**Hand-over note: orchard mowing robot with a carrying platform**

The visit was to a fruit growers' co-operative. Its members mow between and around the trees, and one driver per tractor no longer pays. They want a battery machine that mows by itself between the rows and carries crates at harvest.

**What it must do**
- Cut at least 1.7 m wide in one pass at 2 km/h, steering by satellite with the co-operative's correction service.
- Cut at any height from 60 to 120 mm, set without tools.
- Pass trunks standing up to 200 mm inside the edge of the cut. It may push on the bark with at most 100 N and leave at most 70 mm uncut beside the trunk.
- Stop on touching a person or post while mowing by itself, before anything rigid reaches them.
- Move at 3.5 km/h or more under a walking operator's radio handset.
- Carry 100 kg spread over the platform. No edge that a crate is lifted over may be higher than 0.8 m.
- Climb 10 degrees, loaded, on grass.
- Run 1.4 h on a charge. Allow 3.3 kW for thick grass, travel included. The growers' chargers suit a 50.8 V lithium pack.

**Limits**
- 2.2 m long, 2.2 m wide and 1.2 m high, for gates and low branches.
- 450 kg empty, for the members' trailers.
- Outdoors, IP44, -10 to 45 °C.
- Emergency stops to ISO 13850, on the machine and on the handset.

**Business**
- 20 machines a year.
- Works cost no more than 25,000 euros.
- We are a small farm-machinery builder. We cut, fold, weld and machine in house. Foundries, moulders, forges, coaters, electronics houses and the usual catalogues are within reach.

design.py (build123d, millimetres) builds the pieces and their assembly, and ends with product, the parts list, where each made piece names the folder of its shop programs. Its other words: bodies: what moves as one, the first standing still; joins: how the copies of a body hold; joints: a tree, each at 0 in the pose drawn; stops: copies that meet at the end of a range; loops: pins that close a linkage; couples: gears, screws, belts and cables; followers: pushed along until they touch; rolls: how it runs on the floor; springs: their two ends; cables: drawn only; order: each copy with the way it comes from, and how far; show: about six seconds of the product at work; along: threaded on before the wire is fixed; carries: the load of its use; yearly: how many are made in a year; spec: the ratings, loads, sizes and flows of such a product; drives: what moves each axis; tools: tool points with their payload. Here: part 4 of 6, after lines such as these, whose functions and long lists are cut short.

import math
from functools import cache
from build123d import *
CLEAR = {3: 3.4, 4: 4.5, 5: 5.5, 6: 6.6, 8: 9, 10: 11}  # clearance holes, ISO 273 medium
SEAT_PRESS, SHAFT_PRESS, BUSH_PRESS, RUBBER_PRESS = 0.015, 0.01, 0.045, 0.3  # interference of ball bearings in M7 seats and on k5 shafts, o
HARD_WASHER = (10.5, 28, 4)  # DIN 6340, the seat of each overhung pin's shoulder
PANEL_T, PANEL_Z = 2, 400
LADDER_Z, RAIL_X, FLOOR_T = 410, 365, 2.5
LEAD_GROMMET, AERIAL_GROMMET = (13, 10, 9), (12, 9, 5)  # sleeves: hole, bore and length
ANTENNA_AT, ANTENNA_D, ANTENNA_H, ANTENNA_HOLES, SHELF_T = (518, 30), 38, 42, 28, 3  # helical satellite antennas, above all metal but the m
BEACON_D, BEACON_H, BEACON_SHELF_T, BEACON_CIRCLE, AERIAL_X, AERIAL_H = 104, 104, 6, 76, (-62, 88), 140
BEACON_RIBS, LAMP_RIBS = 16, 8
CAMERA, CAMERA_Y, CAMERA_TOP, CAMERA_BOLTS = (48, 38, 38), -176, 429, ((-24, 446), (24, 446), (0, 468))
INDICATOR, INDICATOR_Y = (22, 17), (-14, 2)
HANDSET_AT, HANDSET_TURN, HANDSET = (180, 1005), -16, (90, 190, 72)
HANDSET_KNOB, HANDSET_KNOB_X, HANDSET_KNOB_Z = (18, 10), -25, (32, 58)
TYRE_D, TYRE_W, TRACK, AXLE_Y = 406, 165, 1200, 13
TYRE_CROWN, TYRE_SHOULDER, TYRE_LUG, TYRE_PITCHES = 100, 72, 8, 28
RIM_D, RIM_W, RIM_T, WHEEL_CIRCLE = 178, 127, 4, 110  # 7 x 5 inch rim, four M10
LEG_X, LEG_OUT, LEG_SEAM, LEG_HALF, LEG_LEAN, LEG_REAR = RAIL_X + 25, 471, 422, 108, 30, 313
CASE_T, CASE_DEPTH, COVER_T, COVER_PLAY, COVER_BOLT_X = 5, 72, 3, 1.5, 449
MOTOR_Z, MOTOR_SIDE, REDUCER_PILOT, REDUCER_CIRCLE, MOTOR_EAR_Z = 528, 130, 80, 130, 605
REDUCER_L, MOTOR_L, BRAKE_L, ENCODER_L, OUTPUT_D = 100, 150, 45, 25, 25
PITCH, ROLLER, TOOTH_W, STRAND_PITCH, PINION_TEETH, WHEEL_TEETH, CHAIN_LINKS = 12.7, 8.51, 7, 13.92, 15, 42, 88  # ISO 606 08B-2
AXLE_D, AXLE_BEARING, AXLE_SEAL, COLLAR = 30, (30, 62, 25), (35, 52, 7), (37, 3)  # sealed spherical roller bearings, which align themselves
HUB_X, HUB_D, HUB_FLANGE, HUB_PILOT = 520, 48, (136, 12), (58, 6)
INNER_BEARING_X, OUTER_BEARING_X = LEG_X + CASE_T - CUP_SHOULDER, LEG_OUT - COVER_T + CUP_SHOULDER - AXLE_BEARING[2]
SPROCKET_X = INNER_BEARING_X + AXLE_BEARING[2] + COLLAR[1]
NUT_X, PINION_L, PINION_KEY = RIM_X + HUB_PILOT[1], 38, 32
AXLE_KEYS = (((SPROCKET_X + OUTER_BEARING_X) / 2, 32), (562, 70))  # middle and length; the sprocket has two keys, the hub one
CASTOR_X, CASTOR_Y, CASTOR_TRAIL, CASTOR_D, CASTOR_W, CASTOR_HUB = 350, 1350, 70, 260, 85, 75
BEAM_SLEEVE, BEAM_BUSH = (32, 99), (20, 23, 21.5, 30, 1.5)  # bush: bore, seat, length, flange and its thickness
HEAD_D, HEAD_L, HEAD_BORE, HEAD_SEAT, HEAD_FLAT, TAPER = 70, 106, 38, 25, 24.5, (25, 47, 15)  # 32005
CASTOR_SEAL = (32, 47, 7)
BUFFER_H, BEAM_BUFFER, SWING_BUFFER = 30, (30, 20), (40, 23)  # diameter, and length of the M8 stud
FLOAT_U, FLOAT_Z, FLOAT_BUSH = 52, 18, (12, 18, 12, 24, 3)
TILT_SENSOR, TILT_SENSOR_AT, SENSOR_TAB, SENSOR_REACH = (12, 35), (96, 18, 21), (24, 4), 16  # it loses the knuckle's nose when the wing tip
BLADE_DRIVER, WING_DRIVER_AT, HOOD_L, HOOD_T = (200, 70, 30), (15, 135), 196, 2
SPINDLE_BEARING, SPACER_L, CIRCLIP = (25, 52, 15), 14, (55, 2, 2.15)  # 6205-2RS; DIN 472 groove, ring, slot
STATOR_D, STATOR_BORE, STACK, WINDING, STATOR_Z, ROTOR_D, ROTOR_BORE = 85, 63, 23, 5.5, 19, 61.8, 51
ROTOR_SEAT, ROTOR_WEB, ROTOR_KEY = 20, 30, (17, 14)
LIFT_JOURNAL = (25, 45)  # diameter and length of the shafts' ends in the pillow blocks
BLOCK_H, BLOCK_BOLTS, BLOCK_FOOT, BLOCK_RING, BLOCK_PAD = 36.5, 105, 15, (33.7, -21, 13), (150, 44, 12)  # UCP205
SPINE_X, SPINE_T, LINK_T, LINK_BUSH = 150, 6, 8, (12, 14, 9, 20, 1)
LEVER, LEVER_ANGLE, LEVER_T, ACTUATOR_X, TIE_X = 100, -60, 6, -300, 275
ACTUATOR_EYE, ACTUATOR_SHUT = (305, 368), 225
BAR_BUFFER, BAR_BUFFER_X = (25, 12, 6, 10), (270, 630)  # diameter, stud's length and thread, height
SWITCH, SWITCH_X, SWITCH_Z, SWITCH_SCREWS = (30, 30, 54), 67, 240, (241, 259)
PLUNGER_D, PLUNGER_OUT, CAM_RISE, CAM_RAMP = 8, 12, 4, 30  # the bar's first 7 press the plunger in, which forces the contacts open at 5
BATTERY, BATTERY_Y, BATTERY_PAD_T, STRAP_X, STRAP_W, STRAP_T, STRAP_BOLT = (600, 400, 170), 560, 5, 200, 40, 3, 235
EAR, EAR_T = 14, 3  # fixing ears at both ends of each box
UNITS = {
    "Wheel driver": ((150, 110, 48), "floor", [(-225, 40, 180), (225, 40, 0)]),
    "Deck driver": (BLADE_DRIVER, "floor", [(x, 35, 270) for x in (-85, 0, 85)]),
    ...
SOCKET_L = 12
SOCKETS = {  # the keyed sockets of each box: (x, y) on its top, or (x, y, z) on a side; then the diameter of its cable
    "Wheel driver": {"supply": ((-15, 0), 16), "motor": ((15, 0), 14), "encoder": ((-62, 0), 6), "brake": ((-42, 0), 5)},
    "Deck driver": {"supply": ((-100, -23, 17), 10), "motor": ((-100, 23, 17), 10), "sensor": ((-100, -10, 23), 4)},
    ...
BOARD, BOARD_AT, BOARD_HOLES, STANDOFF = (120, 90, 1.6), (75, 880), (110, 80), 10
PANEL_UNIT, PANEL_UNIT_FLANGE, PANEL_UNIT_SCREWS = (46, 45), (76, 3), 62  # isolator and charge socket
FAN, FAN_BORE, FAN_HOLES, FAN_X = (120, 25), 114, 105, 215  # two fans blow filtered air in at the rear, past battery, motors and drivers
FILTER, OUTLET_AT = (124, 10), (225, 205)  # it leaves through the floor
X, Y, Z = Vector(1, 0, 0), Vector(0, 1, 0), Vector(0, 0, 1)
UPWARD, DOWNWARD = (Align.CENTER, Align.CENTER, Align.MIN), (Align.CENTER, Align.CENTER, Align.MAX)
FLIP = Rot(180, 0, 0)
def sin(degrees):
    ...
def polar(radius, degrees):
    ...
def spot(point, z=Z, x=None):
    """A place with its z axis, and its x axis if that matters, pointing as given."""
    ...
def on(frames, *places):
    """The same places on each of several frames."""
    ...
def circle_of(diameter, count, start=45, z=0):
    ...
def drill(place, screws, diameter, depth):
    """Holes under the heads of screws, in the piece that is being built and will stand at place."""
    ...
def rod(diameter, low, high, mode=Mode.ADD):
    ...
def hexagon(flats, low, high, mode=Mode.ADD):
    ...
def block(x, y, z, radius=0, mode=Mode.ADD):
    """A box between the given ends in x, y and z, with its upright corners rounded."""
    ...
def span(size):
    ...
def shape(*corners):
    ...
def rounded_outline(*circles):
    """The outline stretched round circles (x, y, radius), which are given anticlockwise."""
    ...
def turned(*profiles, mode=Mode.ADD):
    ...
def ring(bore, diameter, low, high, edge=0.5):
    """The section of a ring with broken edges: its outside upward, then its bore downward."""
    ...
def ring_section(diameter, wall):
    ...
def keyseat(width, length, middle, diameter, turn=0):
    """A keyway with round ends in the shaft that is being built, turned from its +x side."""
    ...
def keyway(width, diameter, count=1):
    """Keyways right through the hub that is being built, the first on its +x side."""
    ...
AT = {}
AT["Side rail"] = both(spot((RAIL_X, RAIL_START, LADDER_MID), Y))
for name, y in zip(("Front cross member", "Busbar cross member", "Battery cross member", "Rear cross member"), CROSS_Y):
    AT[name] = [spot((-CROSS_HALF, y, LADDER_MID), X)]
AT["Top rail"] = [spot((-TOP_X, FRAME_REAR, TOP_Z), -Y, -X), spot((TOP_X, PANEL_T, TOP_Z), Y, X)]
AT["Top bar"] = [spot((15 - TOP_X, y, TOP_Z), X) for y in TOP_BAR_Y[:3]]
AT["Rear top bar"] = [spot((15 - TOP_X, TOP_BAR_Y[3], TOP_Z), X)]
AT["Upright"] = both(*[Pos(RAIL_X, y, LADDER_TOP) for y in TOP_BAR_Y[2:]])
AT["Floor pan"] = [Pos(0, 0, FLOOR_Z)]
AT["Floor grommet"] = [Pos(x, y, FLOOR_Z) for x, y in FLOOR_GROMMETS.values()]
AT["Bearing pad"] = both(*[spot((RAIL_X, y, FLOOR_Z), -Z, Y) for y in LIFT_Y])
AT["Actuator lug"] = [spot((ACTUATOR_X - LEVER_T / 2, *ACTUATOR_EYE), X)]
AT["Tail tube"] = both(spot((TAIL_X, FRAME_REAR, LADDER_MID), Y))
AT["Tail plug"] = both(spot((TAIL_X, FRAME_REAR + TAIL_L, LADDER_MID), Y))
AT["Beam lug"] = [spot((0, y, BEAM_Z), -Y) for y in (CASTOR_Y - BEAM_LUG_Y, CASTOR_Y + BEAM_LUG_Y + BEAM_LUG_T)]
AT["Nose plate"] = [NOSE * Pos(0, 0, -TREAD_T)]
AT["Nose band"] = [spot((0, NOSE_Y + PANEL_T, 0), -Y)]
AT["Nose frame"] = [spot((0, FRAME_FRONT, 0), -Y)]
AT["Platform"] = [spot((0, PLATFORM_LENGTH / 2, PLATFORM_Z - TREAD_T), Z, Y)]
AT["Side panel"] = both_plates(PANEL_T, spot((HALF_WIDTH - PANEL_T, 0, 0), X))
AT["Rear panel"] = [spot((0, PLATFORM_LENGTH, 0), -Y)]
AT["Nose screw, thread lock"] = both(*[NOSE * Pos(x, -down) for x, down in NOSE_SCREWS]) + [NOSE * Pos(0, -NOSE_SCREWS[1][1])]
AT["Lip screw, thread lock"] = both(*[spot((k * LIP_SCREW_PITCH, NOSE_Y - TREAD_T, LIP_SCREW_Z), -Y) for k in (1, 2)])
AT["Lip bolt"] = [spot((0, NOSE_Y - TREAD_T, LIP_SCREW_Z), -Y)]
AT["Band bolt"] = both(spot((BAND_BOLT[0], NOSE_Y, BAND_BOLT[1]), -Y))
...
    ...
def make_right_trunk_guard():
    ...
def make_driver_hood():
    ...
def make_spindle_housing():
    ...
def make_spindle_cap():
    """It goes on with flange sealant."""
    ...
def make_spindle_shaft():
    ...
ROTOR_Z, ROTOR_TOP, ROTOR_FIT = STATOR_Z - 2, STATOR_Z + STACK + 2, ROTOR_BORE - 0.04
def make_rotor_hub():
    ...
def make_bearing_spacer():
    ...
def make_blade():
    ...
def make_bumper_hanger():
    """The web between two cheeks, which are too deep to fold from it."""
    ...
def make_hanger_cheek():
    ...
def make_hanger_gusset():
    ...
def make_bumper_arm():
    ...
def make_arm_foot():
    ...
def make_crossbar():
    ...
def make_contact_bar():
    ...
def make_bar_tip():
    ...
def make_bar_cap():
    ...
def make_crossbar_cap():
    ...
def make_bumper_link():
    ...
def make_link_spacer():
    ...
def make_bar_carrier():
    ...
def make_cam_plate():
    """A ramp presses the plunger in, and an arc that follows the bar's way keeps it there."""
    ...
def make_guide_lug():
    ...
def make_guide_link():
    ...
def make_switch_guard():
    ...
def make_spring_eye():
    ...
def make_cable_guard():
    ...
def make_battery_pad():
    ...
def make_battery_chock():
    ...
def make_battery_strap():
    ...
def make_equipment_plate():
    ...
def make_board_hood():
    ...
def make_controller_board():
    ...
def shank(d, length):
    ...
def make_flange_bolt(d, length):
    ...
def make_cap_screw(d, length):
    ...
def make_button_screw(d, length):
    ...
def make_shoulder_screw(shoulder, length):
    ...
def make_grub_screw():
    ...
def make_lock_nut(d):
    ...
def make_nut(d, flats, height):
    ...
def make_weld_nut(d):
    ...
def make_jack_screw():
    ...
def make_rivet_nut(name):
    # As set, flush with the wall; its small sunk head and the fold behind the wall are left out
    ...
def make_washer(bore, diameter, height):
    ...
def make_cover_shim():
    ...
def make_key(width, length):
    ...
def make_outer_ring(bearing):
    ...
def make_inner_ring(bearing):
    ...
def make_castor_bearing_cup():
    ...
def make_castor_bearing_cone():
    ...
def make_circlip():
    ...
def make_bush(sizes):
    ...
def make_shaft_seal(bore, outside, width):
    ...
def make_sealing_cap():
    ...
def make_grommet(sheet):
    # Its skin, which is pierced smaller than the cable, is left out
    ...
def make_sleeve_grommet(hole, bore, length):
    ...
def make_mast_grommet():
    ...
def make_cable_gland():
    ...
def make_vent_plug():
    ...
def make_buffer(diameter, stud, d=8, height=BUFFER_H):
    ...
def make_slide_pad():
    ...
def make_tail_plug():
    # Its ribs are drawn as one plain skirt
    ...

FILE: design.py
@cache
def make_dust_cap():
    with BuildPart() as cap:
        turned([(41, -4), (TAPER[1] - 1, -4), (TAPER[1] + RUBBER_PRESS, -3), (TAPER[1] + RUBBER_PRESS, 0), (52, 0), (52, 2), (45, 2), (44, 26), (38, 30), (0, 30), (0, 28), (37, 28), (40, 25)])
    return cap.part


@cache
def make_standoff():
    with BuildPart() as standoff:
        hexagon(5.5, 0, STANDOFF)
        rod(3, -6, 0)
        rod(3, STANDOFF - 7, STANDOFF, Mode.SUBTRACT)
    return standoff.part


@cache
def make_pillow_block():
    with BuildPart() as housing:
        block(span(140), span(38), (0, BLOCK_FOOT), 8)
        with BuildSketch(Plane.XZ):
            add(rounded_outline((0, BLOCK_H, 34.5), (-32, 10, 5), (32, 10, 5)))
        extrude(amount=27 / 2, both=True)
        with Locations(spot((0, 0, BLOCK_H), Y)):
            Hole((BLOCK_RING[0] + 0.1) / 2)
        with BuildSketch():
            with GridLocations(BLOCK_BOLTS, 0, 2, 1):
                SlotOverall(18, 13)
        extrude(amount=BLOCK_FOOT, mode=Mode.SUBTRACT)
    return housing.part


@cache
def make_pillow_block_ring():
    with BuildPart() as inner:
        with BuildSketch(Plane((0, BLOCK_RING[1], BLOCK_H), z_dir=Y)):
            add(ring_section(BLOCK_RING[0], (BLOCK_RING[0] - LIFT_JOURNAL[0]) / 2))
        extrude(amount=BLOCK_RING[2] - BLOCK_RING[1])
        drill(Location(), [GRUB], 6, 8)
    return inner.part


@cache
def make_spring(name):
    # A tension spring with coned ends and open hooks, at its fitted length; the coils are one solid
    (first, second), outside, wire, hook, _ = SPRINGS[name]
    length, neck = (second - first).length, 2 * hook - wire / 2
    with BuildPart() as spring:
        with BuildSketch(Plane.XZ.rotated((0, 0, 90))):
            with Locations((0, 2 * hook)):
                Circle(wire / 2)
        revolve(axis=Axis((0, 0, hook), Y), revolution_arc=290)
        mirror(about=Plane.XY.offset(length / 2))
        turned([(0, neck), (2 * wire, neck), (outside, neck + outside / 2), (outside, length - neck - outside / 2), (2 * wire, length - neck), (0, length - neck)])
    return spring.part

# ---------------------------------------------------------------- Wheels and their drives


def sprocket(teeth, bore, key, hub, keys=1):
    """A duplex sprocket for 08B chain, ISO 606, with a gap between teeth on +x; hub is the section beside the first row."""
    pitch_r, seat, flank, half = PITCH / 2 / sin(180 / teeth), 0.505 * ROLLER, 0.12 * ROLLER * (teeth + 2), 70 - 45 / teeth
    tip_r, centre = pitch_r + 0.2 * PITCH, Vector(pitch_r, 0)
    corner, flank_centre = (centre + polar(reach, 180 - half) for reach in (seat, seat + flank))
    tip = flank_centre + polar(flank, math.degrees(0.42 * PITCH / flank) - half)
    with BuildSketch() as gap:
        with BuildLine():
            ThreePointArc(corner, (pitch_r - seat, 0), (corner.X, -corner.Y))
            RadiusArc(corner, tip, -flank)
            RadiusArc((corner.X, -corner.Y), (tip.X, -tip.Y), flank)
            Polyline(tip, (tip_r + 2, tip.Y), (tip_r + 2, -tip.Y), (tip.X, -tip.Y))
        make_face()
    with BuildPart() as wheel:
        with BuildSketch(Plane.XY, Plane.XY.offset(STRAND_PITCH)):
            Circle(tip_r)
            with PolarLocations(0, teeth):
                add(gap.sketch, mode=Mode.SUBTRACT)
        extrude(amount=TOOTH_W)
        turned([(0, TOOTH_W), (hub[0][0], TOOTH_W)], hub, [(0, hub[-1][1])])
        turned([(0, 0), (bore + 1, 0), (bore, 0.5), (bore, hub[-1][1]), (0, hub[-1][1])], mode=Mode.SUBTRACT)
        keyway(key, bore, keys)
    return wheel.part


@cache
def make_pinion():
    return sprocket(PINION_TEETH, OUTPUT_D, 8, [(45, PINION_L)])


@cache
def make_axle_sprocket():
    length = OUTER_BEARING_X - SPROCKET_X
    return sprocket(WHEEL_TEETH, AXLE_D, 8, [(70, length - 5), (38, length - 5), (38, length)], keys=2)


def chain_pins():
    """Clockwise from where the chain leaves the pinion."""
    wrap, pins = WHEEL_TEETH * (0.5 + CHAIN_SPREAD / 180), []
    for s in range(CHAIN_LINKS):
        if s < CHAIN_RUN:
            pins.append(polar(PINION_R, 90 + CHAIN_SPREAD) + polar(s * PITCH, CHAIN_SPREAD))
        elif s < CHAIN_RUN + wrap:
            pins.append(X * CENTRES + polar(WHEEL_R, 90 + CHAIN_SPREAD - (s - CHAIN_RUN) * 360 / WHEEL_TEETH))
        elif s < 2 * CHAIN_RUN + wrap:
            pins.append(X * CENTRES + polar(WHEEL_R, -90 - CHAIN_SPREAD) - polar((s - CHAIN_RUN - wrap) * PITCH, -CHAIN_SPREAD))
        else:
            pins.append(polar(PINION_R, -90 - CHAIN_SPREAD - (s - 2 * CHAIN_RUN - wrap) * 360 / PINION_TEETH))
    return pins


@cache
def make_chain():
    # The plates between the two strands are left out
    pins, inside, plate = chain_pins(), 7.75 + STRAND_PITCH, 1.6
    links = [spot((a + b) / 2, Z, b - a) for a, b in zip(pins, pins[1:] + pins[:1])]
    with BuildPart() as chain:
        for k in (0, 1):  # inner and outer plates
            with BuildSketch(Plane.XY.offset(inside / 2 + k * plate), Plane.XY.offset(-inside / 2 - (k + 1) * plate)):
                with Locations(*links[k::2]):
                    SlotCenterToCenter(PITCH, 11.8 - k)
            extrude(amount=plate)
        with Locations(*pins):
            Cylinder(ROLLER / 2, inside)
    return chain.part


MOTOR_END = REDUCER_L + MOTOR_L
GEAR_MOTOR_SOCKETS = {"motor": ((-MOTOR_SIDE / 2, 0, -150), 14), "brake": ((-55, 0, -MOTOR_END - 22), 5), "release": ((55, 0, -MOTOR_END - 22), 5), "encoder": ((-30, 0, -MOTOR_END - BRAKE_L - 12), 6)}


def socket(point, way, d):
    with Locations(spot(Vector(point) - way, way)):
        Cylinder(d / 2 + 3, SOCKET_L + 1, align=UPWARD)


@cache
def make_reducer():
    with BuildPart() as reducer:
        turned([(0, 25 - REDUCER_L), (115, 25 - REDUCER_L), (115, 0), (REDUCER_PILOT, 0), (REDUCER_PILOT, CASE_T - 1), (0, CASE_T - 1)])
        for ends in ((-REDUCER_L, 25 - REDUCER_L), (-20, 0)):
            block(span(MOTOR_SIDE), span(MOTOR_SIDE), ends, 12)
        Hole(30.1 / 2)
        drill(Location(), circle_of(REDUCER_CIRCLE, 4), 10, 20)
    return reducer.part


@cache
def make_reducer_shaft():
    shoulder = SPROCKET_X - LEG_X
    end = shoulder + PINION_L - 0.5
    with BuildPart() as shaft:
        turned([(0, -50), (22.2, -50), (22.2, -60), (30, -60), (30, shoulder), (OUTPUT_D, shoulder), (OUTPUT_D, end), (8, end), (8, end - 19), (0, end - 19)])
        keyseat(8, PINION_KEY, end - PINION_L / 2, OUTPUT_D)
    return shaft.part


@cache
def make_wheel_motor():
    with BuildPart() as motor:
        block(span(MOTOR_SIDE), span(MOTOR_SIDE), (-MOTOR_END, -REDUCER_L))
        chamfer(motor.edges().filter_by(Axis.Z), 16)
        rod(22.1, -MOTOR_END, -REDUCER_L, Mode.SUBTRACT)
        rod(71, 20 - MOTOR_END, -REDUCER_L - 20, Mode.SUBTRACT)
        socket(GEAR_MOTOR_SOCKETS["motor"][0], -X, GEAR_MOTOR_SOCKETS["motor"][1])
    return motor.part


@cache
def make_wheel_motor_rotor():
    with BuildPart() as rotor:
        rod(22, 5 - MOTOR_END - BRAKE_L, -50.5)
        rod(70, 20.5 - MOTOR_END, -REDUCER_L - 20.5)
    return rotor.part


@cache
def make_wheel_brake():
    with BuildPart() as brake:
        rod(110, -MOTOR_END - BRAKE_L, -MOTOR_END)
        for name, way in (("brake", -X), ("release", X)):
            socket(GEAR_MOTOR_SOCKETS[name][0], way, GEAR_MOTOR_SOCKETS[name][1])
        rod(22.1, -MOTOR_END - BRAKE_L, -MOTOR_END, Mode.SUBTRACT)
    return brake.part


@cache
def make_wheel_encoder():
    with BuildPart() as encoder:
        rod(60, -MOTOR_END - BRAKE_L - ENCODER_L, -MOTOR_END - BRAKE_L)
        socket(GEAR_MOTOR_SOCKETS["encoder"][0], -X, GEAR_MOTOR_SOCKETS["encoder"][1])
    return encoder.part


@cache
def make_rim():
    half = [(RIM_D - 6, RIM_T / 2), (RIM_D - 6, RIM_W / 2 + 3), (RIM_D + 26, RIM_W / 2 + 3), (RIM_D + 26, RIM_W / 2), (RIM_D, RIM_W / 2)]
    half = [(HUB_PILOT[0] + 0.2, RIM_T / 2), *half]
    with BuildPart() as rim:
        turned(half, [(d, -z) for d, z in reversed(half)])
        with Locations(*circle_of(WHEEL_CIRCLE, 4)):
            Hole(CLEAR[10] / 2)
    return rim.part


def carcass(crown, width, shoulder, bead):
    """A tyre's solid section: an arc across the tread, and side walls that bulge to width on their way to the bead."""
    corner = (crown - TYRE_CROWN + math.sqrt(TYRE_CROWN**2 - shoulder**2), shoulder)
    with BuildSketch(Plane.XZ) as section:
        with BuildLine():
            ThreePointArc(corner, (crown, 0), (corner[0], -shoulder))
            for side in (-1, 1):
                ThreePointArc((corner[0], side * shoulder), (corner[0] - 24, side * width / 2), (RIM_D / 2 + 13, side * bead))
            Polyline((RIM_D / 2 + 13, bead), (RIM_D / 2, bead), (RIM_D / 2, -bead), (RIM_D / 2 + 13, -bead))
        make_face()
    return section.sketch


# One pitch of the tread, seen from outside: round the tyre, and across it
CHEVRON = [(16, 0), (2, 21), (-13, 16), (-3, 0), (-13, -16), (2, -21)]
TREAD_BAR, SHOULDER_BLOCK = [(12, 24), (17, 37), (9, 51), (-13, 48), (-7, 37), (-11, 27)], [(14, 55), (12, 85), (-12, 85), (-14, 58)]


def both_edges(corners):
    return [corners, [(along, -across) for along, across in corners]]


def tread_pitch(turn):
    with BuildPart() as envelope:
        skin = carcass(TYRE_D / 2, TYRE_W, TYRE_SHOULDER, RIM_W / 2 - 4) - carcass(TYRE_D / 2 - TYRE_LUG - 4, TYRE_W - 14, TYRE_SHOULDER - 8, RIM_W / 2 - 8)
        revolve(skin.rotate(Axis.Z, turn - 20), axis=Axis.Z, revolution_arc=40)
    with BuildPart() as pitch:
        for way, outlines in ((turn, [CHEVRON, *both_edges(SHOULDER_BLOCK)]), (turn + 180 / TYRE_PITCHES, both_edges(TREAD_BAR))):
            with BuildSketch(Plane(polar(156, way), x_dir=polar(1, way + 90), z_dir=polar(1, way))):
                add([shape(*corners) for corners in outlines])
            extrude(amount=TYRE_D / 2 - 150)
        add(envelope.part, mode=Mode.INTERSECT)
    return pitch.part


@cache
def make_tyre():
    with BuildPart() as tyre:
        revolve(carcass(TYRE_D / 2 - TYRE_LUG, TYRE_W - 6, TYRE_SHOULDER - 4, RIM_W / 2), axis=Axis.Z)
        revolve(carcass(TYRE_D / 2 - TYRE_LUG - 8, TYRE_W - 20, TYRE_SHOULDER - 11, RIM_W / 2 - 12), axis=Axis.Z, mode=Mode.SUBTRACT)
        add([tread_pitch(k * 360 / TYRE_PITCHES) for k in range(TYRE_PITCHES)])
    return tyre.part


CASTOR_RIM_D = 102


@cache
def make_castor_tyre():
    with BuildPart() as tyre:
        with BuildSketch(Plane.XZ):
            with Locations(((CASTOR_D - CASTOR_W) / 2, 0)):
                Circle(CASTOR_W / 2)
        revolve(axis=Axis.Z)
        Hole(CASTOR_RIM_D / 2)
    return tyre.part


@cache
def make_castor_rim():
    half = [(30.1, CASTOR_HUB / 2 - 1), (48, CASTOR_HUB / 2 - 1), (48, 2), (CASTOR_RIM_D - 4, 2), (CASTOR_RIM_D - 4, 26), (CASTOR_RIM_D, 26)]
    with BuildPart() as rim:
        turned(half, [(d, -z) for d, z in reversed(half)])
    return rim.part


@cache
def make_castor_wheel_bearings():
    with BuildPart() as inner:
        turned(*ring(20, 30, *span(CASTOR_HUB)))
    return inner.part


# ---------------------------------------------------------------- Motors of the blades and the lift


@cache
def make_blade_motor_stator():
    top = STATOR_Z + STACK
    with BuildPart() as stator:
        turned([(STATOR_BORE, STATOR_Z), (65.6, STATOR_Z), (65.6, STATOR_Z - WINDING), (80, STATOR_Z - WINDING), (80, STATOR_Z), (STATOR_D, STATOR_Z),
                (STATOR_D, top), (80, top), (80, top + WINDING), (65.6, top + WINDING), (65.6, top), (STATOR_BORE, top)])
    return stator.part


@cache
def make_blade_motor_rotor():
    with BuildPart() as rotor:
        turned(*ring(ROTOR_BORE, ROTOR_D, ROTOR_Z, ROTOR_TOP))
    return rotor.part


ACTUATOR_SOCKET, THROAT = (0, -82, 48), 26


def clevis(way):
    """A slotted eye round the origin, whose stem runs along z."""
    with BuildSketch(Plane.XZ) as eye:
        add(rounded_outline((0, 0, 12), (0, way * (THROAT - 2), 10)))
        Circle(10 / 2, mode=Mode.SUBTRACT)
    extrude(eye.sketch, amount=14.9, both=True)
    block(span(30), span(LEVER_T + 1), span(2 * THROAT), mode=Mode.SUBTRACT)


@cache
def make_lift_actuator():
    with BuildPart() as case:
        clevis(1)
        block(span(54), (ACTUATOR_SOCKET[1], 27), (THROAT, 70), 18)
        rod(44, 70, ACTUATOR_SHUT - 30)
        rod(20.1, 72, ACTUATOR_SHUT - 30, Mode.SUBTRACT)
        socket(ACTUATOR_SOCKET, -Y, 6)
    return case.part


@cache
def make_lift_actuator_motor():
    with BuildPart() as motor:
        with Locations((0, -54, 70)):
            Cylinder(52 / 2, 100, align=UPWARD)
    return motor.part


@cache
def make_lift_actuator_rod():
    with BuildPart() as tube:
        clevis(-1)
        rod(20, 72 - ACTUATOR_SHUT, -THROAT)
    return tube.part


# ---------------------------------------------------------------- Electric units


def socket_way(size, point):
    return Z if len(point) == 2 else X * (2 * point[0] / size[0]) if abs(point[0]) == size[0] / 2 else Y * (2 * point[1] / size[1])


def add_sockets(name, size):
    for point, d in SOCKETS[name].values():
        socket((*point, size[2])[:3], socket_way(size, point), d)


@cache
def make_unit(name):
    """A closed box with its two fixing ears and its sockets."""
    size = UNITS[name][0]
    with BuildPart() as box:
        block(span(size[0]), span(size[1]), (0, size[2]), 3)
        block(span(size[0] + 2 * EAR), span(22), (0, EAR_T), 5)
        drill(Location(), ear_screws(size), CLEAR[5], EAR_T)
        add_sockets(name, size)
        if size == BLADE_DRIVER:
            drill(Location(), HOOD_FIXING, 5, 10)
    return box.part


@cache
def make_battery():
    with BuildPart() as pack:
        Box(*BATTERY, align=UPWARD)
        fillet(pack.edges().filter_by(Axis.X), 6)
        add_sockets("Battery", BATTERY)
    return pack.part


@cache
def make_satellite_antenna():
    with BuildPart() as antenna:
        turned([(0, 0), (ANTENNA_D, 0), (ANTENNA_D, 10), (ANTENNA_D - 2, 11), (ANTENNA_D - 2, ANTENNA_H - 3), (ANTENNA_D - 8, ANTENNA_H), (0, ANTENNA_H)])
        drill(Location(), on(ANTENNA_FIXING, FLIP), 3, 8)
    return antenna.part


@cache
def make_beacon_base():
    with BuildPart() as base:
        turned([(0, 0), (BEACON_D, 0), (BEACON_D, 10), (56, 10), (50, 24), (30, 24), (30, 76), (0, 76)])
        drill(Location(), on(BEACON_FIXING, FLIP), 5, 8)
    return base.part


@cache
def make_beacon_lens():
    with BuildPart() as lens:
        turned([(BEACON_D, 10), (BEACON_D - 2, BEACON_H - 5), (BEACON_D - 12, BEACON_H), (0, BEACON_H), (0, BEACON_H - 3), (BEACON_D - 14, BEACON_H - 3), (BEACON_D - 8, BEACON_H - 7), (BEACON_D - 6, 10)])
        with Locations((0, 0, 14)):
            with PolarLocations(BEACON_D / 2 - 1.2, BEACON_RIBS, 180 / BEACON_RIBS):
                Cylinder(1.6, BEACON_H - 24, align=UPWARD)
    return lens.part


@cache
def make_whip_aerial():
    with BuildPart() as aerial:
        turned(shank(6, BEACON_SHELF_T), [(14, 0), (14, 16), (7, 30), (4, 34), (4, AERIAL_H), (0, AERIAL_H)])
    return aerial.part


CAMERA_PANE = (span(32), (-CAMERA[1] / 2, 2 - CAMERA[1] / 2), (-25, -11))


@cache
def make_camera():
    with BuildPart() as camera:
        block(span(CAMERA[0]), span(CAMERA[1]), (-CAMERA[2], 0), 3)
        block(*CAMERA_PANE, mode=Mode.SUBTRACT)
        drill(Location(), CAMERA_FIXING, 4, 8)
    return camera.part


@cache
def make_camera_window():
    with BuildPart() as window:
        block(*CAMERA_PANE)
    return window.part


@cache
def make_camera_indicator():
    with BuildPart() as indicator:
        block(span(INDICATOR[0]), INDICATOR_Y, (0, INDICATOR[1]), 2)
    return indicator.part


@cache
def make_camera_lamp():
    with BuildPart() as lamp:
        turned([(0, -CAMERA[2]), (28, -CAMERA[2]), (26, -CAMERA[2] - 28), (20, -CAMERA[2] - 32), (0, -CAMERA[2] - 32)])
        with Locations((0, 0, -CAMERA[2])):
            with PolarLocations(13, LAMP_RIBS, 180 / LAMP_RIBS):
                Box(4, 2, 26, align=DOWNWARD)
    return lamp.part


@cache
def make_bumper_switch():
    place = AT["Bumper switch"][1]
    with BuildPart() as switch:
        block(span(SWITCH[0]), span(SWITCH[2]), (0, SWITCH[1]), 3)
        with BuildSketch():  # its slots set the point at which it trips
            with Locations(*[tuple((place.inverse() * screw).position)[:2] for screw in AT["Switch screw"][2:]]):
                SlotCenterToCenter(3, CLEAR[5])
        extrude(amount=SWITCH[1], mode=Mode.SUBTRACT)
        drill(place, AT["Switch plunger"], PLUNGER_D + 0.1, 29)
    return switch.part


@cache
def make_switch_plunger():
    with BuildPart() as plunger:
        Sphere(PLUNGER_D / 2)
        rod(PLUNGER_D, -24, 0)
    return plunger.part


@cache
def make_tilt_sensor():
    with BuildPart() as sensor:
        rod(TILT_SENSOR[0], 0, TILT_SENSOR[1])
        chamfer(sensor.edges().filter_by(GeomType.CIRCLE), 0.5)
    return sensor.part


@cache
def make_control_body():
    """The body of a button, key switch or pull for a 22 mm hole."""
    with BuildPart() as button:
        turned([(0, -47), (22, -47), (22, 0), (29.5, 0), (29.5, 11), (0, 11)])
    return button.part


@cache
def make_stop_button_head():
    with BuildPart() as head:
        turned([(0, 11), (22, 11), (22, 24), (40, 26), (40, 34), (30, 39), (0, 39)])
    return head.part


@cache
def make_reset_button_cap():
    with BuildPart() as cap:
        turned([(0, 11), (23, 11), (23, 14), (21, 15), (0, 15)])
    return cap.part

@cache
def make_override_switch_key():
    with BuildPart() as key:
        rod(20, 11, 20)
        block(span(2.5), span(22), (20, 42), 1)
    return key.part


@cache
def make_brake_release_handle():
    with BuildPart() as handle:
        rod(10, 11, 38)
        block(span(16), span(70), (38, 52), 7)
    return handle.part


FAN_HUB = 44


@cache
def make_fan():
    with BuildPart() as fan:
        block(span(FAN[0]), span(FAN[0]), (0, FAN[1]), 6)
        Hole(FAN_BORE / 2)
        rod(FAN_HUB, FAN[1] - 3, FAN[1])
        with Locations(Pos(0, 0, FAN[1]), Pos(0, 0, FAN[1]) * Rot(0, 0, 90)):
            Box(FAN[0], 6, 3, align=DOWNWARD)
        with Locations(*FAN_FIXING):
            Hole(CLEAR[4] / 2)
    return fan.part


@cache
def make_fan_rotor():
    # Its blades are flat
    with BuildPart() as rotor:
        rod(FAN_HUB, 2, FAN[1] - 3)
        with Locations((0, 0, FAN[1] / 2 - 0.5)):
            with PolarLocations(36, 7):
                Box(36, 24, 1.5, rotation=(35, 0, 0))
    return rotor.part


@cache
def make_filter():
    # The mat behind the louvres is left out
    with BuildPart() as grille:
        block(span(FILTER[0]), span(FILTER[0]), (0, FILTER[1]), 6)
        with GridLocations(0, 9, 1, 11):
            Box(94, 6, FILTER[1], align=UPWARD, mode=Mode.SUBTRACT)
        with Locations(*FAN_FIXING):
            Hole(CLEAR[4] / 2)
    return grille.part


def panel_unit(front):
    """A round body through the rear panel, on a flange with two screws."""
    with BuildPart() as unit:
        turned([(0, -PANEL_UNIT[1]), (PANEL_UNIT[0], -PANEL_UNIT[1]), (PANEL_UNIT[0], 0), (PANEL_UNIT_FLANGE[0], 0), PANEL_UNIT_FLANGE], front)
        drill(Location(), SOCKET_FIXING, CLEAR[4], PANEL_UNIT_FLANGE[1])
    return unit.part


@cache
def make_isolator():
    return panel_unit([(44, PANEL_UNIT_FLANGE[1]), (44, 8), (12, 8), (12, -12), (16, -12), (16, -15), (0, -15)])


@cache
def make_isolator_knob():
    with BuildPart() as knob:
        turned([(0, -15), (16, -15), (16, -12), (12, -12), (12, 8), (40, 8), (40, 14), (0, 14)])
        block(span(12), span(46), (14, 30), 5)
    return knob.part


@cache
def make_charge_socket():
    return panel_unit([(42, PANEL_UNIT_FLANGE[1]), (42, 16), (46, 16), (46, 22), (0, 22)])


HANDSET_RIM = 104


@cache
def make_handset_case():
    with BuildPart() as case:
        block(span(HANDSET[0]), span(HANDSET[1]), (0, HANDSET[2]), 18)
        fillet(case.edges().group_by(Axis.Z)[0], 8)
        for side in (-1, 1):  # a rib at each end shields the knobs
            block(span(30), (side * HANDSET[1] / 2 - 6, side * HANDSET[1] / 2 + 6), (8, HANDSET[2]), 4)
    return case.part


@cache
def make_handset_top():
    width, length, low = HANDSET
    with BuildPart() as top:
        block(span(width + 6), span(length + 14), (low, HANDSET_RIM + 14), 20)
        block(span(width - 8), span(length), (HANDSET_RIM - 10, HANDSET_RIM + 14), 14, Mode.SUBTRACT)
        block(span(width + 6), span(length - 70), (HANDSET_RIM, HANDSET_RIM + 14), mode=Mode.SUBTRACT)
        for y in (-60, 45):  # joysticks
            with Locations((0, y, HANDSET_RIM - 10)):
                Cone(16, 6, 22, align=UPWARD)
                Cylinder(4, 50 + y / 5, align=UPWARD)
            with Locations((0, y, HANDSET_RIM + 40 + y / 5)):
                Sphere(11)
    return top.part


@cache
def make_handset_stop():
    with BuildPart() as stop:
        turned([(0, HANDSET_RIM - 10), (20, HANDSET_RIM - 10), (20, HANDSET_RIM + 16), (40, HANDSET_RIM + 18), (40, HANDSET_RIM + 26), (28, HANDSET_RIM + 32), (0, HANDSET_RIM + 32)])
    return stop.part


@cache
def make_handset_knob():
    with BuildPart() as knob:
        rod(HANDSET_KNOB[0], 0, HANDSET_KNOB[1])
        fillet(knob.edges().group_by(Axis.Z)[-1], 3)
    return knob.part


@cache
def make_handset_strap():
    side = -HANDSET[0] / 2
    loop = ((side - 20, -20, 20), (side - 30, 5, 20), (side - 130, 5, 28), (side - 135, -130, 24), (side - 85, -130, 24))
    with BuildPart() as strap:
        extrude(rounded_outline(*loop), amount=25)
        extrude(rounded_outline(*[(x, y, radius - 2) for x, y, radius in loop]), amount=25, mode=Mode.SUBTRACT)
    return strap.part


# ---------------------------------------------------------------- Assembly

if __name__ == "__main__":
    assembly = Compound(children=[
        *[at * make_side_rail() for at in AT["Side rail"]],  # Side rail
        *[at * make_front_cross_member() for at in AT["Front cross member"]],  # Front cross member
        *[at * make_busbar_cross_member() for at in AT["Busbar cross member"]],  # Busbar cross member
        *[at * make_battery_cross_member() for at in AT["Battery cross member"]],  # Battery cross member
        *[at * make_rear_cross_member() for at in AT["Rear cross member"]],  # Rear cross member
        *[at * make_top_rail() for at in AT["Top rail"]],  # Top rail
        *[at * make_top_bar() for at in AT["Top bar"]],  # Top bar
        *[at * make_rear_top_bar() for at in AT["Rear top bar"]],  # Rear top bar
        *[at * make_upright() for at in AT["Upright"]],  # Upright
        *[at * make_floor_pan() for at in AT["Floor pan"]],  # Floor pan
        *[at * make_grommet(FLOOR_T) for at in AT["Floor grommet"]],  # Floor grommet
        *[at * make_bearing_pad() for at in AT["Bearing pad"]],  # Bearing pad
        *[at * make_actuator_lug() for at in AT["Actuator lug"]],  # Actuator lug
        *[at * make_tail_tube() for at in AT["Tail tube"]],  # Tail tube
        *[at * make_tail_plug() for at in AT["Tail plug"]],  # Tail plug
        *[at * make_beam_lug() for at in AT["Beam lug"]],  # Beam lug
        *[at * make_nose_plate() for at in AT["Nose plate"]],  # Nose plate
        *[at * make_nose_band() for at in AT["Nose band"]],  # Nose band
        *[at * make_nose_frame() for at in AT["Nose frame"]],  # Nose frame
        *[at * make_platform() for at in AT["Platform"]],  # Platform
        *[at * make_side_panel() for at in AT["Side panel"]],  # Side panel
        *[at * make_rear_panel() for at in AT["Rear panel"]],  # Rear panel
        *[at * make_button_screw(6, 16) for at in AT["Nose screw, thread lock"]],  # Nose screw, thread lock
        *[at * make_button_screw(6, 20) for at in AT["Lip screw, thread lock"]],  # Lip screw, thread lock
        *[at * make_flange_bolt(6, 20) for at in AT["Lip bolt"]],  # Lip bolt
        *[at * make_flange_bolt(6, 16) for at in AT["Band bolt"]],  # Band bolt
        *[at * make_flange_bolt(6, 16) for at in AT["Chin bolt"]],  # Chin bolt
        *[at * make_button_screw(6, 16) for at in AT["Side screw, thread lock"]],  # Side screw, thread lock
        *[at * make_button_screw(6, 16) for at in AT["Rear screw, thread lock"]],  # Rear screw, thread lock
        *[at * make_grommet(PANEL_T) for at in AT["Rear grommet"]],  # Rear grommet
        *[at * make_front_rail() for at in AT["Front rail"]],  # Front rail
        *[at * make_rear_rail() for at in AT["Rear rail"]],  # Rear rail
        *[at * make_rail_coupling() for at in AT["Rail coupling"]],  # Rail coupling
        *[at * make_rail_post() for at in AT["Rail post"]],  # Rail post
        *[at * make_flange_bolt(6, 20) for at in AT["Post bolt"]],  # Post bolt
        *[at * make_antenna_shelf() for at in AT["Antenna shelf"]],  # Antenna shelf
        *[at * make_satellite_antenna() for at in AT["Satellite antenna"]],  # Satellite antenna
        *[at * make_cap_screw(3, 10) for at in AT["Antenna screw"]],  # Antenna screw
        *[at * make_cable_gland() for at in AT["Cable gland"]],  # Cable gland
        *[at * make_nut(12, 18, 6) for at in AT["Gland nut"]],  # Gland nut
        *[at * make_mast() for at in AT["Mast"]],  # Mast
        *[at * make_mast_grommet() for at in AT["Mast grommet"]],  # Mast grommet
        *[at * make_sleeve_grommet(*AERIAL_GROMMET) for at in AT["Aerial grommet"]],  # Aerial grommet
        *[at * make_mast_foot() for at in AT["Mast foot"]],  # Mast foot
        *[at * make_flange_bolt(6, 25) for at in AT["Mast bolt"]],  # Mast bolt
        *[at * make_beacon_shelf() for at in AT["Beacon shelf"]],  # Beacon shelf
        *[at * make_beacon_base() for at in AT["Beacon base"]],  # Beacon base
        *[at * make_beacon_lens() for at in AT["Beacon lens"]],  # Beacon lens
        *[at * make_button_screw(5, 12) for at in AT["Beacon screw, thread lock"]],  # Beacon screw, thread lock
        *[at * make_whip_aerial() for at in AT["Whip aerial"]],  # Whip aerial
        *[at * make_camera_bracket() for at in AT["Camera bracket"]],  # Camera bracket
        *[at * make_camera() for at in AT["Camera"]],  # Camera
        *[at * make_camera_window() for at in AT["Camera window"]],  # Camera window
        *[at * make_camera_indicator() for at in AT["Camera indicator"]],  # Camera indicator
        *[at * make_camera_lamp() for at in AT["Camera lamp"]],  # Camera lamp
        *[at * make_cap_screw(4, 8) for at in AT["Camera screw, thread lock"]],  # Camera screw, thread lock
        *[at * make_button_screw(5, 16) for at in AT["Camera bolt"]],  # Camera bolt
        *[at * make_handset_case() for at in AT["Handset case"]],  # Handset case
        *[at * make_handset_top() for at in AT["Handset top"]],  # Handset top
        *[at * make_handset_stop() for at in AT["Handset stop"]],  # Handset stop
        *[at * make_handset_knob() for at in AT["Handset knob"]],  # Handset knob
        *[at * make_handset_strap() for at in AT["Handset strap"]],  # Handset strap
        *[at * make_left_leg_case() for at in AT["Left leg case"]],  # Left leg case
        *[at * make_right_leg_case() for at in AT["Right leg case"]],  # Right leg case
        *[at * make_left_leg_cover() for at in AT["Left leg cover"]],  # Left leg cover
        *[at * make_right_leg_cover() for at in AT["Right leg cover"]],  # Right leg cover
        *[at * make_flange_bolt(8, 16) for at in AT["Cover bolt"]],  # Cover bolt
        *[at * make_cover_shim() for at in AT["Cover shim"]],  # Cover shim
        *[at * make_weld_nut(8) for at in AT["Cover nut"]],  # Cover nut
        *[at * make_bearing_cup() for at in AT["Bearing cup"]],  # Bearing cup
        *[at * make_flange_bolt(8, 16) for at in AT["Cup bolt"]],  # Cup bolt
        *[at * make_outer_ring(AXLE_BEARING) for at in AT["Axle bearing outer ring"]],  # Axle bearing outer ring
        *[at * make_inner_ring(AXLE_BEARING) for at in AT["Axle bearing inner ring"]],  # Axle bearing inner ring
        *[at * make_sealing_cap() for at in AT["Sealing cap"]],  # Sealing cap
        *[at * make_shaft_seal(*AXLE_SEAL) for at in AT["Axle seal"]],  # Axle seal
        *[at * make_axle() for at in AT["Axle"]],  # Axle
        *[at * make_key(8, AXLE_KEYS[0][1]) for at in AT["Sprocket key"]],  # Sprocket key
        *[at * make_key(8, AXLE_KEYS[1][1]) for at in AT["Hub key"]],  # Hub key
        *[at * make_axle_sprocket() for at in AT["Axle sprocket"]],  # Axle sprocket
        *[at * make_seal_sleeve() for at in AT["Seal sleeve"]],  # Seal sleeve
        *[at * make_wheel_hub() for at in AT["Wheel hub"]],  # Wheel hub
        *[at * make_washer(21, 37, 3) for at in AT["Axle washer"]],  # Axle washer
        *[at * make_lock_nut(20) for at in AT["Axle nut"]],  # Axle nut
        *[at * make_rim() for at in AT["Rim"]],  # Rim
        *[at * make_tyre() for at in AT["Tyre"]],  # Tyre
        *[at * make_flange_bolt(10, 16) for at in AT["Wheel bolt"]],  # Wheel bolt
        *[at * make_reducer() for at in AT["Reducer"]],  # Reducer
        *[at * make_wheel_motor() for at in AT["Wheel motor"]],  # Wheel motor
        *[at * make_wheel_motor_rotor() for at in AT["Wheel motor rotor"]],  # Wheel motor rotor
        *[at * make_wheel_brake() for at in AT["Wheel brake"]],  # Wheel brake
        *[at * make_wheel_encoder() for at in AT["Wheel encoder"]],  # Wheel encoder
        *[at * make_reducer_shaft() for at in AT["Reducer shaft"]],  # Reducer shaft
        *[at * make_flange_bolt(10, 20) for at in AT["Reducer bolt"]],  # Reducer bolt
        *[at * make_pinion() for at in AT["Pinion"]],  # Pinion
        *[at * make_key(8, PINION_KEY) for at in AT["Pinion key"]],  # Pinion key
        *[at * make_washer(8.4, 30, 2) for at in AT["Pinion washer"]],  # Pinion washer
        *[at * make_flange_bolt(8, 16) for at in AT["Pinion bolt"]],  # Pinion bolt
        *[at * make_chain() for at in AT["Chain"]],  # Chain
        *[at * make_jack_screw() for at in AT["Jack screw"]],  # Jack screw
        *[at * make_weld_nut(8) for at in AT["Jack nut"]],  # Jack nut
        *[at * make_nut(8, 13, 4) for at in AT["Jack lock nut"]],  # Jack lock nut
        *[at * make_castor_beam() for at in AT["Castor beam"]],  # Castor beam
        *[at * make_beam_sleeve() for at in AT["Beam sleeve"]],  # Beam sleeve
        *[at * make_bush(BEAM_BUSH) for at in AT["Beam bush"]],  # Beam bush
        *[at * make_shoulder_screw(20, 120) for at in AT["Beam pin"]],  # Beam pin
        *[at * make_lock_nut(16) for at in AT["Beam nut"]],  # Beam nut
        *[at * make_buffer(*BEAM_BUFFER) for at in AT["Beam buffer"]],  # Beam buffer
        *[at * make_castor_head() for at in AT["Castor head"]],  # Castor head
        *[at * make_castor_bearing_cup() for at in AT["Castor bearing cup"]],  # Castor bearing cup
        *[at * make_castor_bearing_cone() for at in AT["Castor bearing cone"]],  # Castor bearing cone
        *[at * make_castor_stem() for at in AT["Castor stem"]],  # Castor stem
        *[at * make_fork_crown() for at in AT["Fork crown"]],  # Fork crown
        *[at * make_washer(21, 37, 3) for at in AT["Stem washer"]],  # Stem washer
        *[at * make_lock_nut(20) for at in AT["Stem nut"]],  # Stem nut
        *[at * make_dust_cap() for at in AT["Dust cap"]],  # Dust cap
        *[at * make_shaft_seal(*CASTOR_SEAL) for at in AT["Castor seal"]],  # Castor seal
        *[at * make_fork_cheek() for at in AT["Fork cheek"]],  # Fork cheek
        *[at * make_castor_tyre() for at in AT["Castor tyre"]],  # Castor tyre
        *[at * make_castor_rim() for at in AT["Castor rim"]],  # Castor rim
        *[at * make_castor_wheel_bearings() for at in AT["Castor wheel bearings"]],  # Castor wheel bearings
        *[at * make_wheel_spacer() for at in AT["Wheel spacer"]],  # Wheel spacer
        *[at * make_shoulder_screw(20, 120) for at in AT["Castor axle"]],  # Castor axle
        *[at * make_lock_nut(16) for at in AT["Castor axle nut"]],  # Castor axle nut
        *[at * make_lift_shaft() for at in AT["Lift shaft"]],  # Lift shaft
        *[at * make_lift_link() for at in AT["Lift link"]],  # Lift link
        *[at * make_lift_lever() for at in AT["Lift lever"]],  # Lift lever
        *[at * make_actuator_lever() for at in AT["Actuator lever"]],  # Actuator lever
        *[at * make_tie_bar() for at in AT["Tie bar"]],  # Tie bar
        *[at * make_shoulder_screw(12, 10) for at in AT["Link pin"]],  # Link pin
        *[at * make_bush(LINK_BUSH) for at in AT["Link bush"]],  # Link bush
        *[at * make_washer(*HARD_WASHER) for at in AT["Link washer"]],  # Link washer
        *[at * make_nut(10, 16, 5) for at in AT["Link nut"]],  # Link nut
        *[at * make_pillow_block() for at in AT["Pillow block"]],  # Pillow block
        *[at * make_pillow_block_ring() for at in AT["Pillow block ring"]],  # Pillow block ring
        *[at * make_grub_screw() for at in AT["Grub screw"]],  # Grub screw
        *[at * make_flange_bolt(10, 25) for at in AT["Block bolt"]],  # Block bolt
        *[at * make_lift_actuator() for at in AT["Lift actuator"]],  # Lift actuator
        *[at * make_lift_actuator_motor() for at in AT["Lift actuator motor"]],  # Lift actuator motor
        *[at * make_lift_actuator_rod() for at in AT["Lift actuator rod"]],  # Lift actuator rod
        *[at * make_shoulder_screw(10, 30) for at in AT["Actuator pin"]],  # Actuator pin
        *[at * make_shoulder_screw(10, 40) for at in AT["Rod pin"]],  # Rod pin
        *[at * make_lock_nut(8) for at in AT["Actuator nut"]],  # Actuator nut
        *[at * make_deck_shell() for at in AT["Deck shell"]],  # Deck shell
        *[at * make_deck_spine() for at in AT["Deck spine"]],  # Deck spine
        *[at * make_deck_brace() for at in AT["Deck brace"]],  # Deck brace
        *[at * make_pivot_pad() for at in AT["Pivot pad"]],  # Pivot pad
        *[at * make_spring_post() for at in AT["Spring post"]],  # Spring post
        *[at * make_roller_arm() for at in AT["Roller arm"]],  # Roller arm
        *[at * make_scalp_roller() for at in AT["Scalp roller"]],  # Scalp roller
        *[at * make_shoulder_screw(12, 40) for at in AT["Roller pin"]],  # Roller pin
        *[at * make_washer(*HARD_WASHER) for at in AT["Roller washer"]],  # Roller washer
        *[at * make_nut(10, 16, 5) for at in AT["Roller nut"]],  # Roller nut

        *[at * make_debris_curtain() for at in AT["Debris curtain"]],  # Debris curtain
        *[at * make_curtain_strip() for at in AT["Curtain strip"]],  # Curtain strip
        *[at * make_flange_bolt(6, 20) for at in AT["Curtain bolt"]],  # Curtain bolt
        *[at * make_wing_post() for at in AT["Wing post"]],  # Wing post
        *[at * make_wing_knuckle() for at in AT["Wing knuckle"]],  # Wing knuckle
        *[at * make_outer_ring(SPINDLE_BEARING) for at in AT["Knuckle bearing outer ring"]],  # Knuckle bearing outer ring
        *[at * make_inner_ring(SPINDLE_BEARING) for at in AT["Knuckle bearing inner ring"]],  # Knuckle bearing inner ring
        *[at * make_washer(10.5, 30, 2.5) for at in AT["Knuckle washer"]],  # Knuckle washer
        *[at * make_flange_bolt(10, 16) for at in AT["Knuckle bolt"]],  # Knuckle bolt
        *[at * make_bush(FLOAT_BUSH) for at in AT["Float bush"]],  # Float bush
        *[at * make_shoulder_screw(12, 80) for at in AT["Float pin"]],  # Float pin
        *[at * make_lock_nut(10) for at in AT["Float nut"]],  # Float nut
        *[at * make_wing_arm() for at in AT["Wing arm"]],  # Wing arm
        *[at * make_stop_block() for at in AT["Stop block"]],  # Stop block
        *[at * make_buffer(*SWING_BUFFER) for at in AT["Swing buffer"]],  # Swing buffer
        *[at * make_lock_nut(8) for at in AT["Buffer nut"]],  # Buffer nut
        *[at * make_shoulder_screw(10, 12) for at in AT["Wing spring pin"]],  # Wing spring pin
        *[at * make_spring_boss() for at in AT["Spring boss"]],  # Spring boss
        *[at * make_sensor_tab() for at in AT["Sensor tab"]],  # Sensor tab
        *[at * make_tilt_sensor() for at in AT["Tilt sensor"]],  # Tilt sensor
        *[at * make_nut(12, 17, 4) for at in AT["Sensor nut"]],  # Sensor nut
        *[at * make_left_wing_shell() for at in AT["Left wing shell"]],  # Left wing shell
        *[at * make_right_wing_shell() for at in AT["Right wing shell"]],  # Right wing shell
        *[at * make_guard_tab() for at in AT["Guard tab"]],  # Guard tab
        *[at * make_left_trunk_guard() for at in AT["Left trunk guard"]],  # Left trunk guard
        *[at * make_right_trunk_guard() for at in AT["Right trunk guard"]],  # Right trunk guard
        *[at * make_washer(6.4, 18, 1.6) for at in AT["Guard washer"]],  # Guard washer
        *[at * make_button_screw(6, 20) for at in AT["Guard screw"]],  # Guard screw
        *[at * make_unit("Deck driver") for at in AT["Wing driver"]],  # Wing driver
        *[at * make_driver_hood() for at in AT["Driver hood"]],  # Driver hood
        *[at * make_button_screw(5, 10) for at in AT["Hood screw, thread lock"]],  # Hood screw, thread lock
        *[at * make_spindle_housing() for at in AT["Spindle housing"]],  # Spindle housing
        *[at * make_spindle_shaft() for at in AT["Spindle shaft"]],  # Spindle shaft
        *[at * make_rotor_hub() for at in AT["Rotor hub"]],  # Rotor hub
        *[at * make_blade_motor_stator() for at in AT["Blade motor stator"]],  # Blade motor stator
        *[at * make_blade_motor_rotor() for at in AT["Blade motor rotor"]],  # Blade motor rotor
        *[at * make_outer_ring(SPINDLE_BEARING) for at in AT["Spindle bearing outer ring"]],  # Spindle bearing outer ring
        *[at * make_inner_ring(SPINDLE_BEARING) for at in AT["Spindle bearing inner ring"]],  # Spindle bearing inner ring
        *[at * make_bearing_spacer() for at in AT["Bearing spacer"]],  # Bearing spacer
        *[at * make_circlip() for at in AT["Circlip"]],  # Circlip
        *[at * make_key(6, ROTOR_KEY[1]) for at in AT["Rotor key"]],  # Rotor key
        *[at * make_washer(17, 30, 3) for at in AT["Rotor washer"]],  # Rotor washer
        *[at * make_nut(16, 24, 8) for at in AT["Rotor nut"]],  # Rotor nut
        *[at * make_spindle_cap() for at in AT["Spindle cap"]],  # Spindle cap
        *[at * make_cap_screw(4, 12) for at in AT["Cap screw"]],  # Cap screw
        *[at * make_vent_plug() for at in AT["Vent plug"]],  # Vent plug
        *[at * make_sleeve_grommet(*LEAD_GROMMET) for at in AT["Lead grommet"]],  # Lead grommet
        *[at * make_cap_screw(6, 16) for at in AT["Spindle bolt, thread lock"]],  # Spindle bolt, thread lock
        *[at * make_blade() for at in AT["Blade"]],  # Blade
        *[at * make_flange_bolt(10, 16) for at in AT["Blade bolt"]],  # Blade bolt
        *[at * make_bumper_hanger() for at in AT["Bumper hanger"]],  # Bumper hanger
        *[at * make_hanger_cheek() for at in AT["Hanger cheek"]],  # Hanger cheek
        *[at * make_hanger_gusset() for at in AT["Hanger gusset"]],  # Hanger gusset
        *[at * make_bumper_arm() for at in AT["Bumper arm"]],  # Bumper arm
        *[at * make_arm_foot() for at in AT["Arm foot"]],  # Arm foot
        *[at * make_shoulder_screw(12, 60) for at in AT["Bumper pin"]],  # Bumper pin
        *[at * make_lock_nut(10) for at in AT["Bumper nut"]],  # Bumper nut
        *[at * make_crossbar() for at in AT["Crossbar"]],  # Crossbar
        *[at * make_crossbar_cap() for at in AT["Crossbar cap"]],  # Crossbar cap
        *[at * make_slide_pad() for at in AT["Slide pad"]],  # Slide pad
        *[at * make_contact_bar() for at in AT["Contact bar"]],  # Contact bar
        *[at * make_bar_tip() for at in AT["Bar tip"]],  # Bar tip
        *[at * make_bar_cap() for at in AT["Bar cap"]],  # Bar cap
        *[at * make_bumper_link() for at in AT["Bumper link"]],  # Bumper link
        *[at * make_link_spacer() for at in AT["Link spacer"]],  # Link spacer
        *[at * make_flange_bolt(8, 65) for at in AT["Bumper link bolt"]],  # Bumper link bolt
        *[at * make_buffer(*BAR_BUFFER) for at in AT["Bar buffer"]],  # Bar buffer
        *[at * make_bar_carrier() for at in AT["Bar carrier"]],  # Bar carrier
        *[at * make_cam_plate() for at in AT["Cam plate"]],  # Cam plate
        *[at * make_guide_lug() for at in AT["Guide lug"]],  # Guide lug
        *[at * make_guide_link() for at in AT["Guide link"]],  # Guide link
        *[at * make_washer(*HARD_WASHER) for at in AT["Guide washer"]],  # Guide washer
        *[at * make_shoulder_screw(12, 10) for at in AT["Guide pin"]],  # Guide pin
        *[at * make_bush(LINK_BUSH) for at in AT["Guide bush"]],  # Guide bush
        *[at * make_shoulder_screw(8, 20) for at in AT["Return spring pin"]],  # Return spring pin
        *[at * make_spring_eye() for at in AT["Spring eye"]],  # Spring eye
        *[at * make_cable_guard() for at in AT["Cable guard"]],  # Cable guard
        *[at * make_shoulder_screw(8, 16) for at in AT["Carry spring pin"]],  # Carry spring pin
        *[at * make_weld_nut(6) for at in AT["Carry pin nut"]],  # Carry pin nut
        *[at * make_bumper_switch() for at in AT["Bumper switch"]],  # Bumper switch
        *[at * make_switch_plunger() for at in AT["Switch plunger"]],  # Switch plunger
        *[at * make_cap_screw(5, 40) for at in AT["Switch screw"]],  # Switch screw
        *[at * make_switch_guard() for at in AT["Switch guard"]],  # Switch guard
        *[at * make_spring("Wing spring") for at in AT["Wing spring"]],  # Wing spring
        *[at * make_spring("Carry spring") for at in AT["Carry spring"]],  # Carry spring
        *[at * make_spring("Return spring") for at in AT["Return spring"]],  # Return spring
        *[at * make_battery_pad() for at in AT["Battery pad"]],  # Battery pad
        *[at * make_battery_chock() for at in AT["Battery chock"]],  # Battery chock
        *[at * make_battery() for at in AT["Battery"]],  # Battery
        *[at * make_battery_strap() for at in AT["Battery strap"]],  # Battery strap
        *[at * make_flange_bolt(6, 16) for at in AT["Strap bolt"]],  # Strap bolt
        *[at * make_equipment_plate() for at in AT["Equipment plate"]],  # Equipment plate
        *[at * make_flange_bolt(6, 16) for at in AT["Plate bolt"]],  # Plate bolt
        *[at * make_unit("Wheel driver") for at in AT["Wheel driver"]],  # Wheel driver
        *[at * make_unit("Deck driver") for at in AT["Deck driver"]],  # Deck driver
        *[at * make_unit("Lift driver") for at in AT["Lift driver"]],  # Lift driver
        *[at * make_unit("Busbar block") for at in AT["Busbar block"]],  # Busbar block
        *[at * make_unit("Main fuse") for at in AT["Main fuse"]],  # Main fuse
        *[at * make_unit("Contactor") for at in AT["Contactor"]],  # Contactor
        *[at * make_unit("Converter") for at in AT["Converter"]],  # Converter
        *[at * make_unit("Computer") for at in AT["Computer"]],  # Computer
        *[at * make_unit("Safety relay") for at in AT["Safety relay"]],  # Safety relay
        *[at * make_unit("Satellite receiver") for at in AT["Satellite receiver"]],  # Satellite receiver
        *[at * make_unit("Radio receiver") for at in AT["Radio receiver"]],  # Radio receiver
        *[at * make_button_screw(5, 16) for at in AT["Unit screw, thread lock"]],  # Unit screw, thread lock
        *[at * make_button_screw(5, 16) for at in AT["Wing driver screw, thread lock"]],  # Wing driver screw, thread lock
        *[at * make_controller_board() for at in AT["Controller board"]],  # Controller board
        *[at * make_standoff() for at in AT["Standoff"]],  # Standoff
        *[at * make_cap_screw(3, 6) for at in AT["Board screw, thread lock"]],  # Board screw, thread lock
        *[at * make_board_hood() for at in AT["Board hood"]],  # Board hood
        *[at * make_button_screw(5, 12) for at in AT["Board hood screw, thread lock"]],  # Board hood screw, thread lock
        *[at * make_control_body() for at in AT["Stop button"]],  # Stop button
        *[at * make_stop_button_head() for at in AT["Stop button head"]],  # Stop button head
        *[at * make_nut(22, 27, 6) for at in AT["Stop button nut"]],  # Stop button nut
        *[at * make_isolator() for at in AT["Isolator"]],  # Isolator
        *[at * make_isolator_knob() for at in AT["Isolator knob"]],  # Isolator knob
        *[at * make_charge_socket() for at in AT["Charge socket"]],  # Charge socket
        *[at * make_cap_screw(4, 12) for at in AT["Socket screw, thread lock"]],  # Socket screw, thread lock
        *[at * make_control_body() for at in AT["Reset button"]],  # Reset button
        *[at * make_reset_button_cap() for at in AT["Reset button cap"]],  # Reset button cap
        *[at * make_control_body() for at in AT["Override switch"]],  # Override switch
        *[at * make_override_switch_key() for at in AT["Override switch key"]],  # Override switch key
        *[at * make_control_body() for at in AT["Brake release"]],  # Brake release
        *[at * make_brake_release_handle() for at in AT["Brake release handle"]],  # Brake release handle
        *[at * make_nut(22, 27, 6) for at in AT["Panel nut"]],  # Panel nut
        *[at * make_fan() for at in AT["Fan"]],  # Fan
        *[at * make_fan_rotor() for at in AT["Fan rotor"]],  # Fan rotor
        *[at * make_filter() for at in AT["Inlet filter"]],  # Inlet filter
        *[at * make_filter() for at in AT["Outlet filter"]],  # Outlet filter
        *[at * make_cap_screw(4, 45) for at in AT["Inlet screw"]],  # Inlet screw
        *[at * make_lock_nut(4) for at in AT["Inlet nut"]],  # Inlet nut
        *[at * make_cap_screw(4, 20) for at in AT["Outlet screw, nylon patch"]],  # Outlet screw, nylon patch
        *[at * make_rivet_nut("Rivet nut M6") for at in AT["Rivet nut M6"]],  # Rivet nut M6
        *[at * make_rivet_nut("Rivet nut M5") for at in AT["Rivet nut M5"]],  # Rivet nut M5
        *[at * make_rivet_nut("Long rivet nut M6") for at in AT["Long rivet nut M6"]],  # Long rivet nut M6
        *[at * make_rivet_nut("Long rivet nut M5") for at in AT["Long rivet nut M5"]],  # Long rivet nut M5
        *[at * make_rivet_nut("Rivet nut M4") for at in AT["Rivet nut M4"]],  # Rivet nut M4
        *[at * make_rivet_nut("Rivet nut M8") for at in AT["Rivet nut M8"]],  # Rivet nut M8
    ])

# ---------------------------------------------------------------- The product


def copies(*names):
    return [f"{name}-{k + 1}" for name in names for k in range(len(AT[name]))]


def share(k, count, *names):
    """The kth of count equal shares of each piece's copies."""
    return [f"{name}-{n + 1}" for name in names for n in range(k * len(AT[name]) // count, (k + 1) * len(AT[name]) // count)]


def numbered(name, *numbers):
    return [f"{name}-{number}" for number in numbers]


def xyz(vector):
    return [round(value, 4) + 0 for value in Vector(vector)]
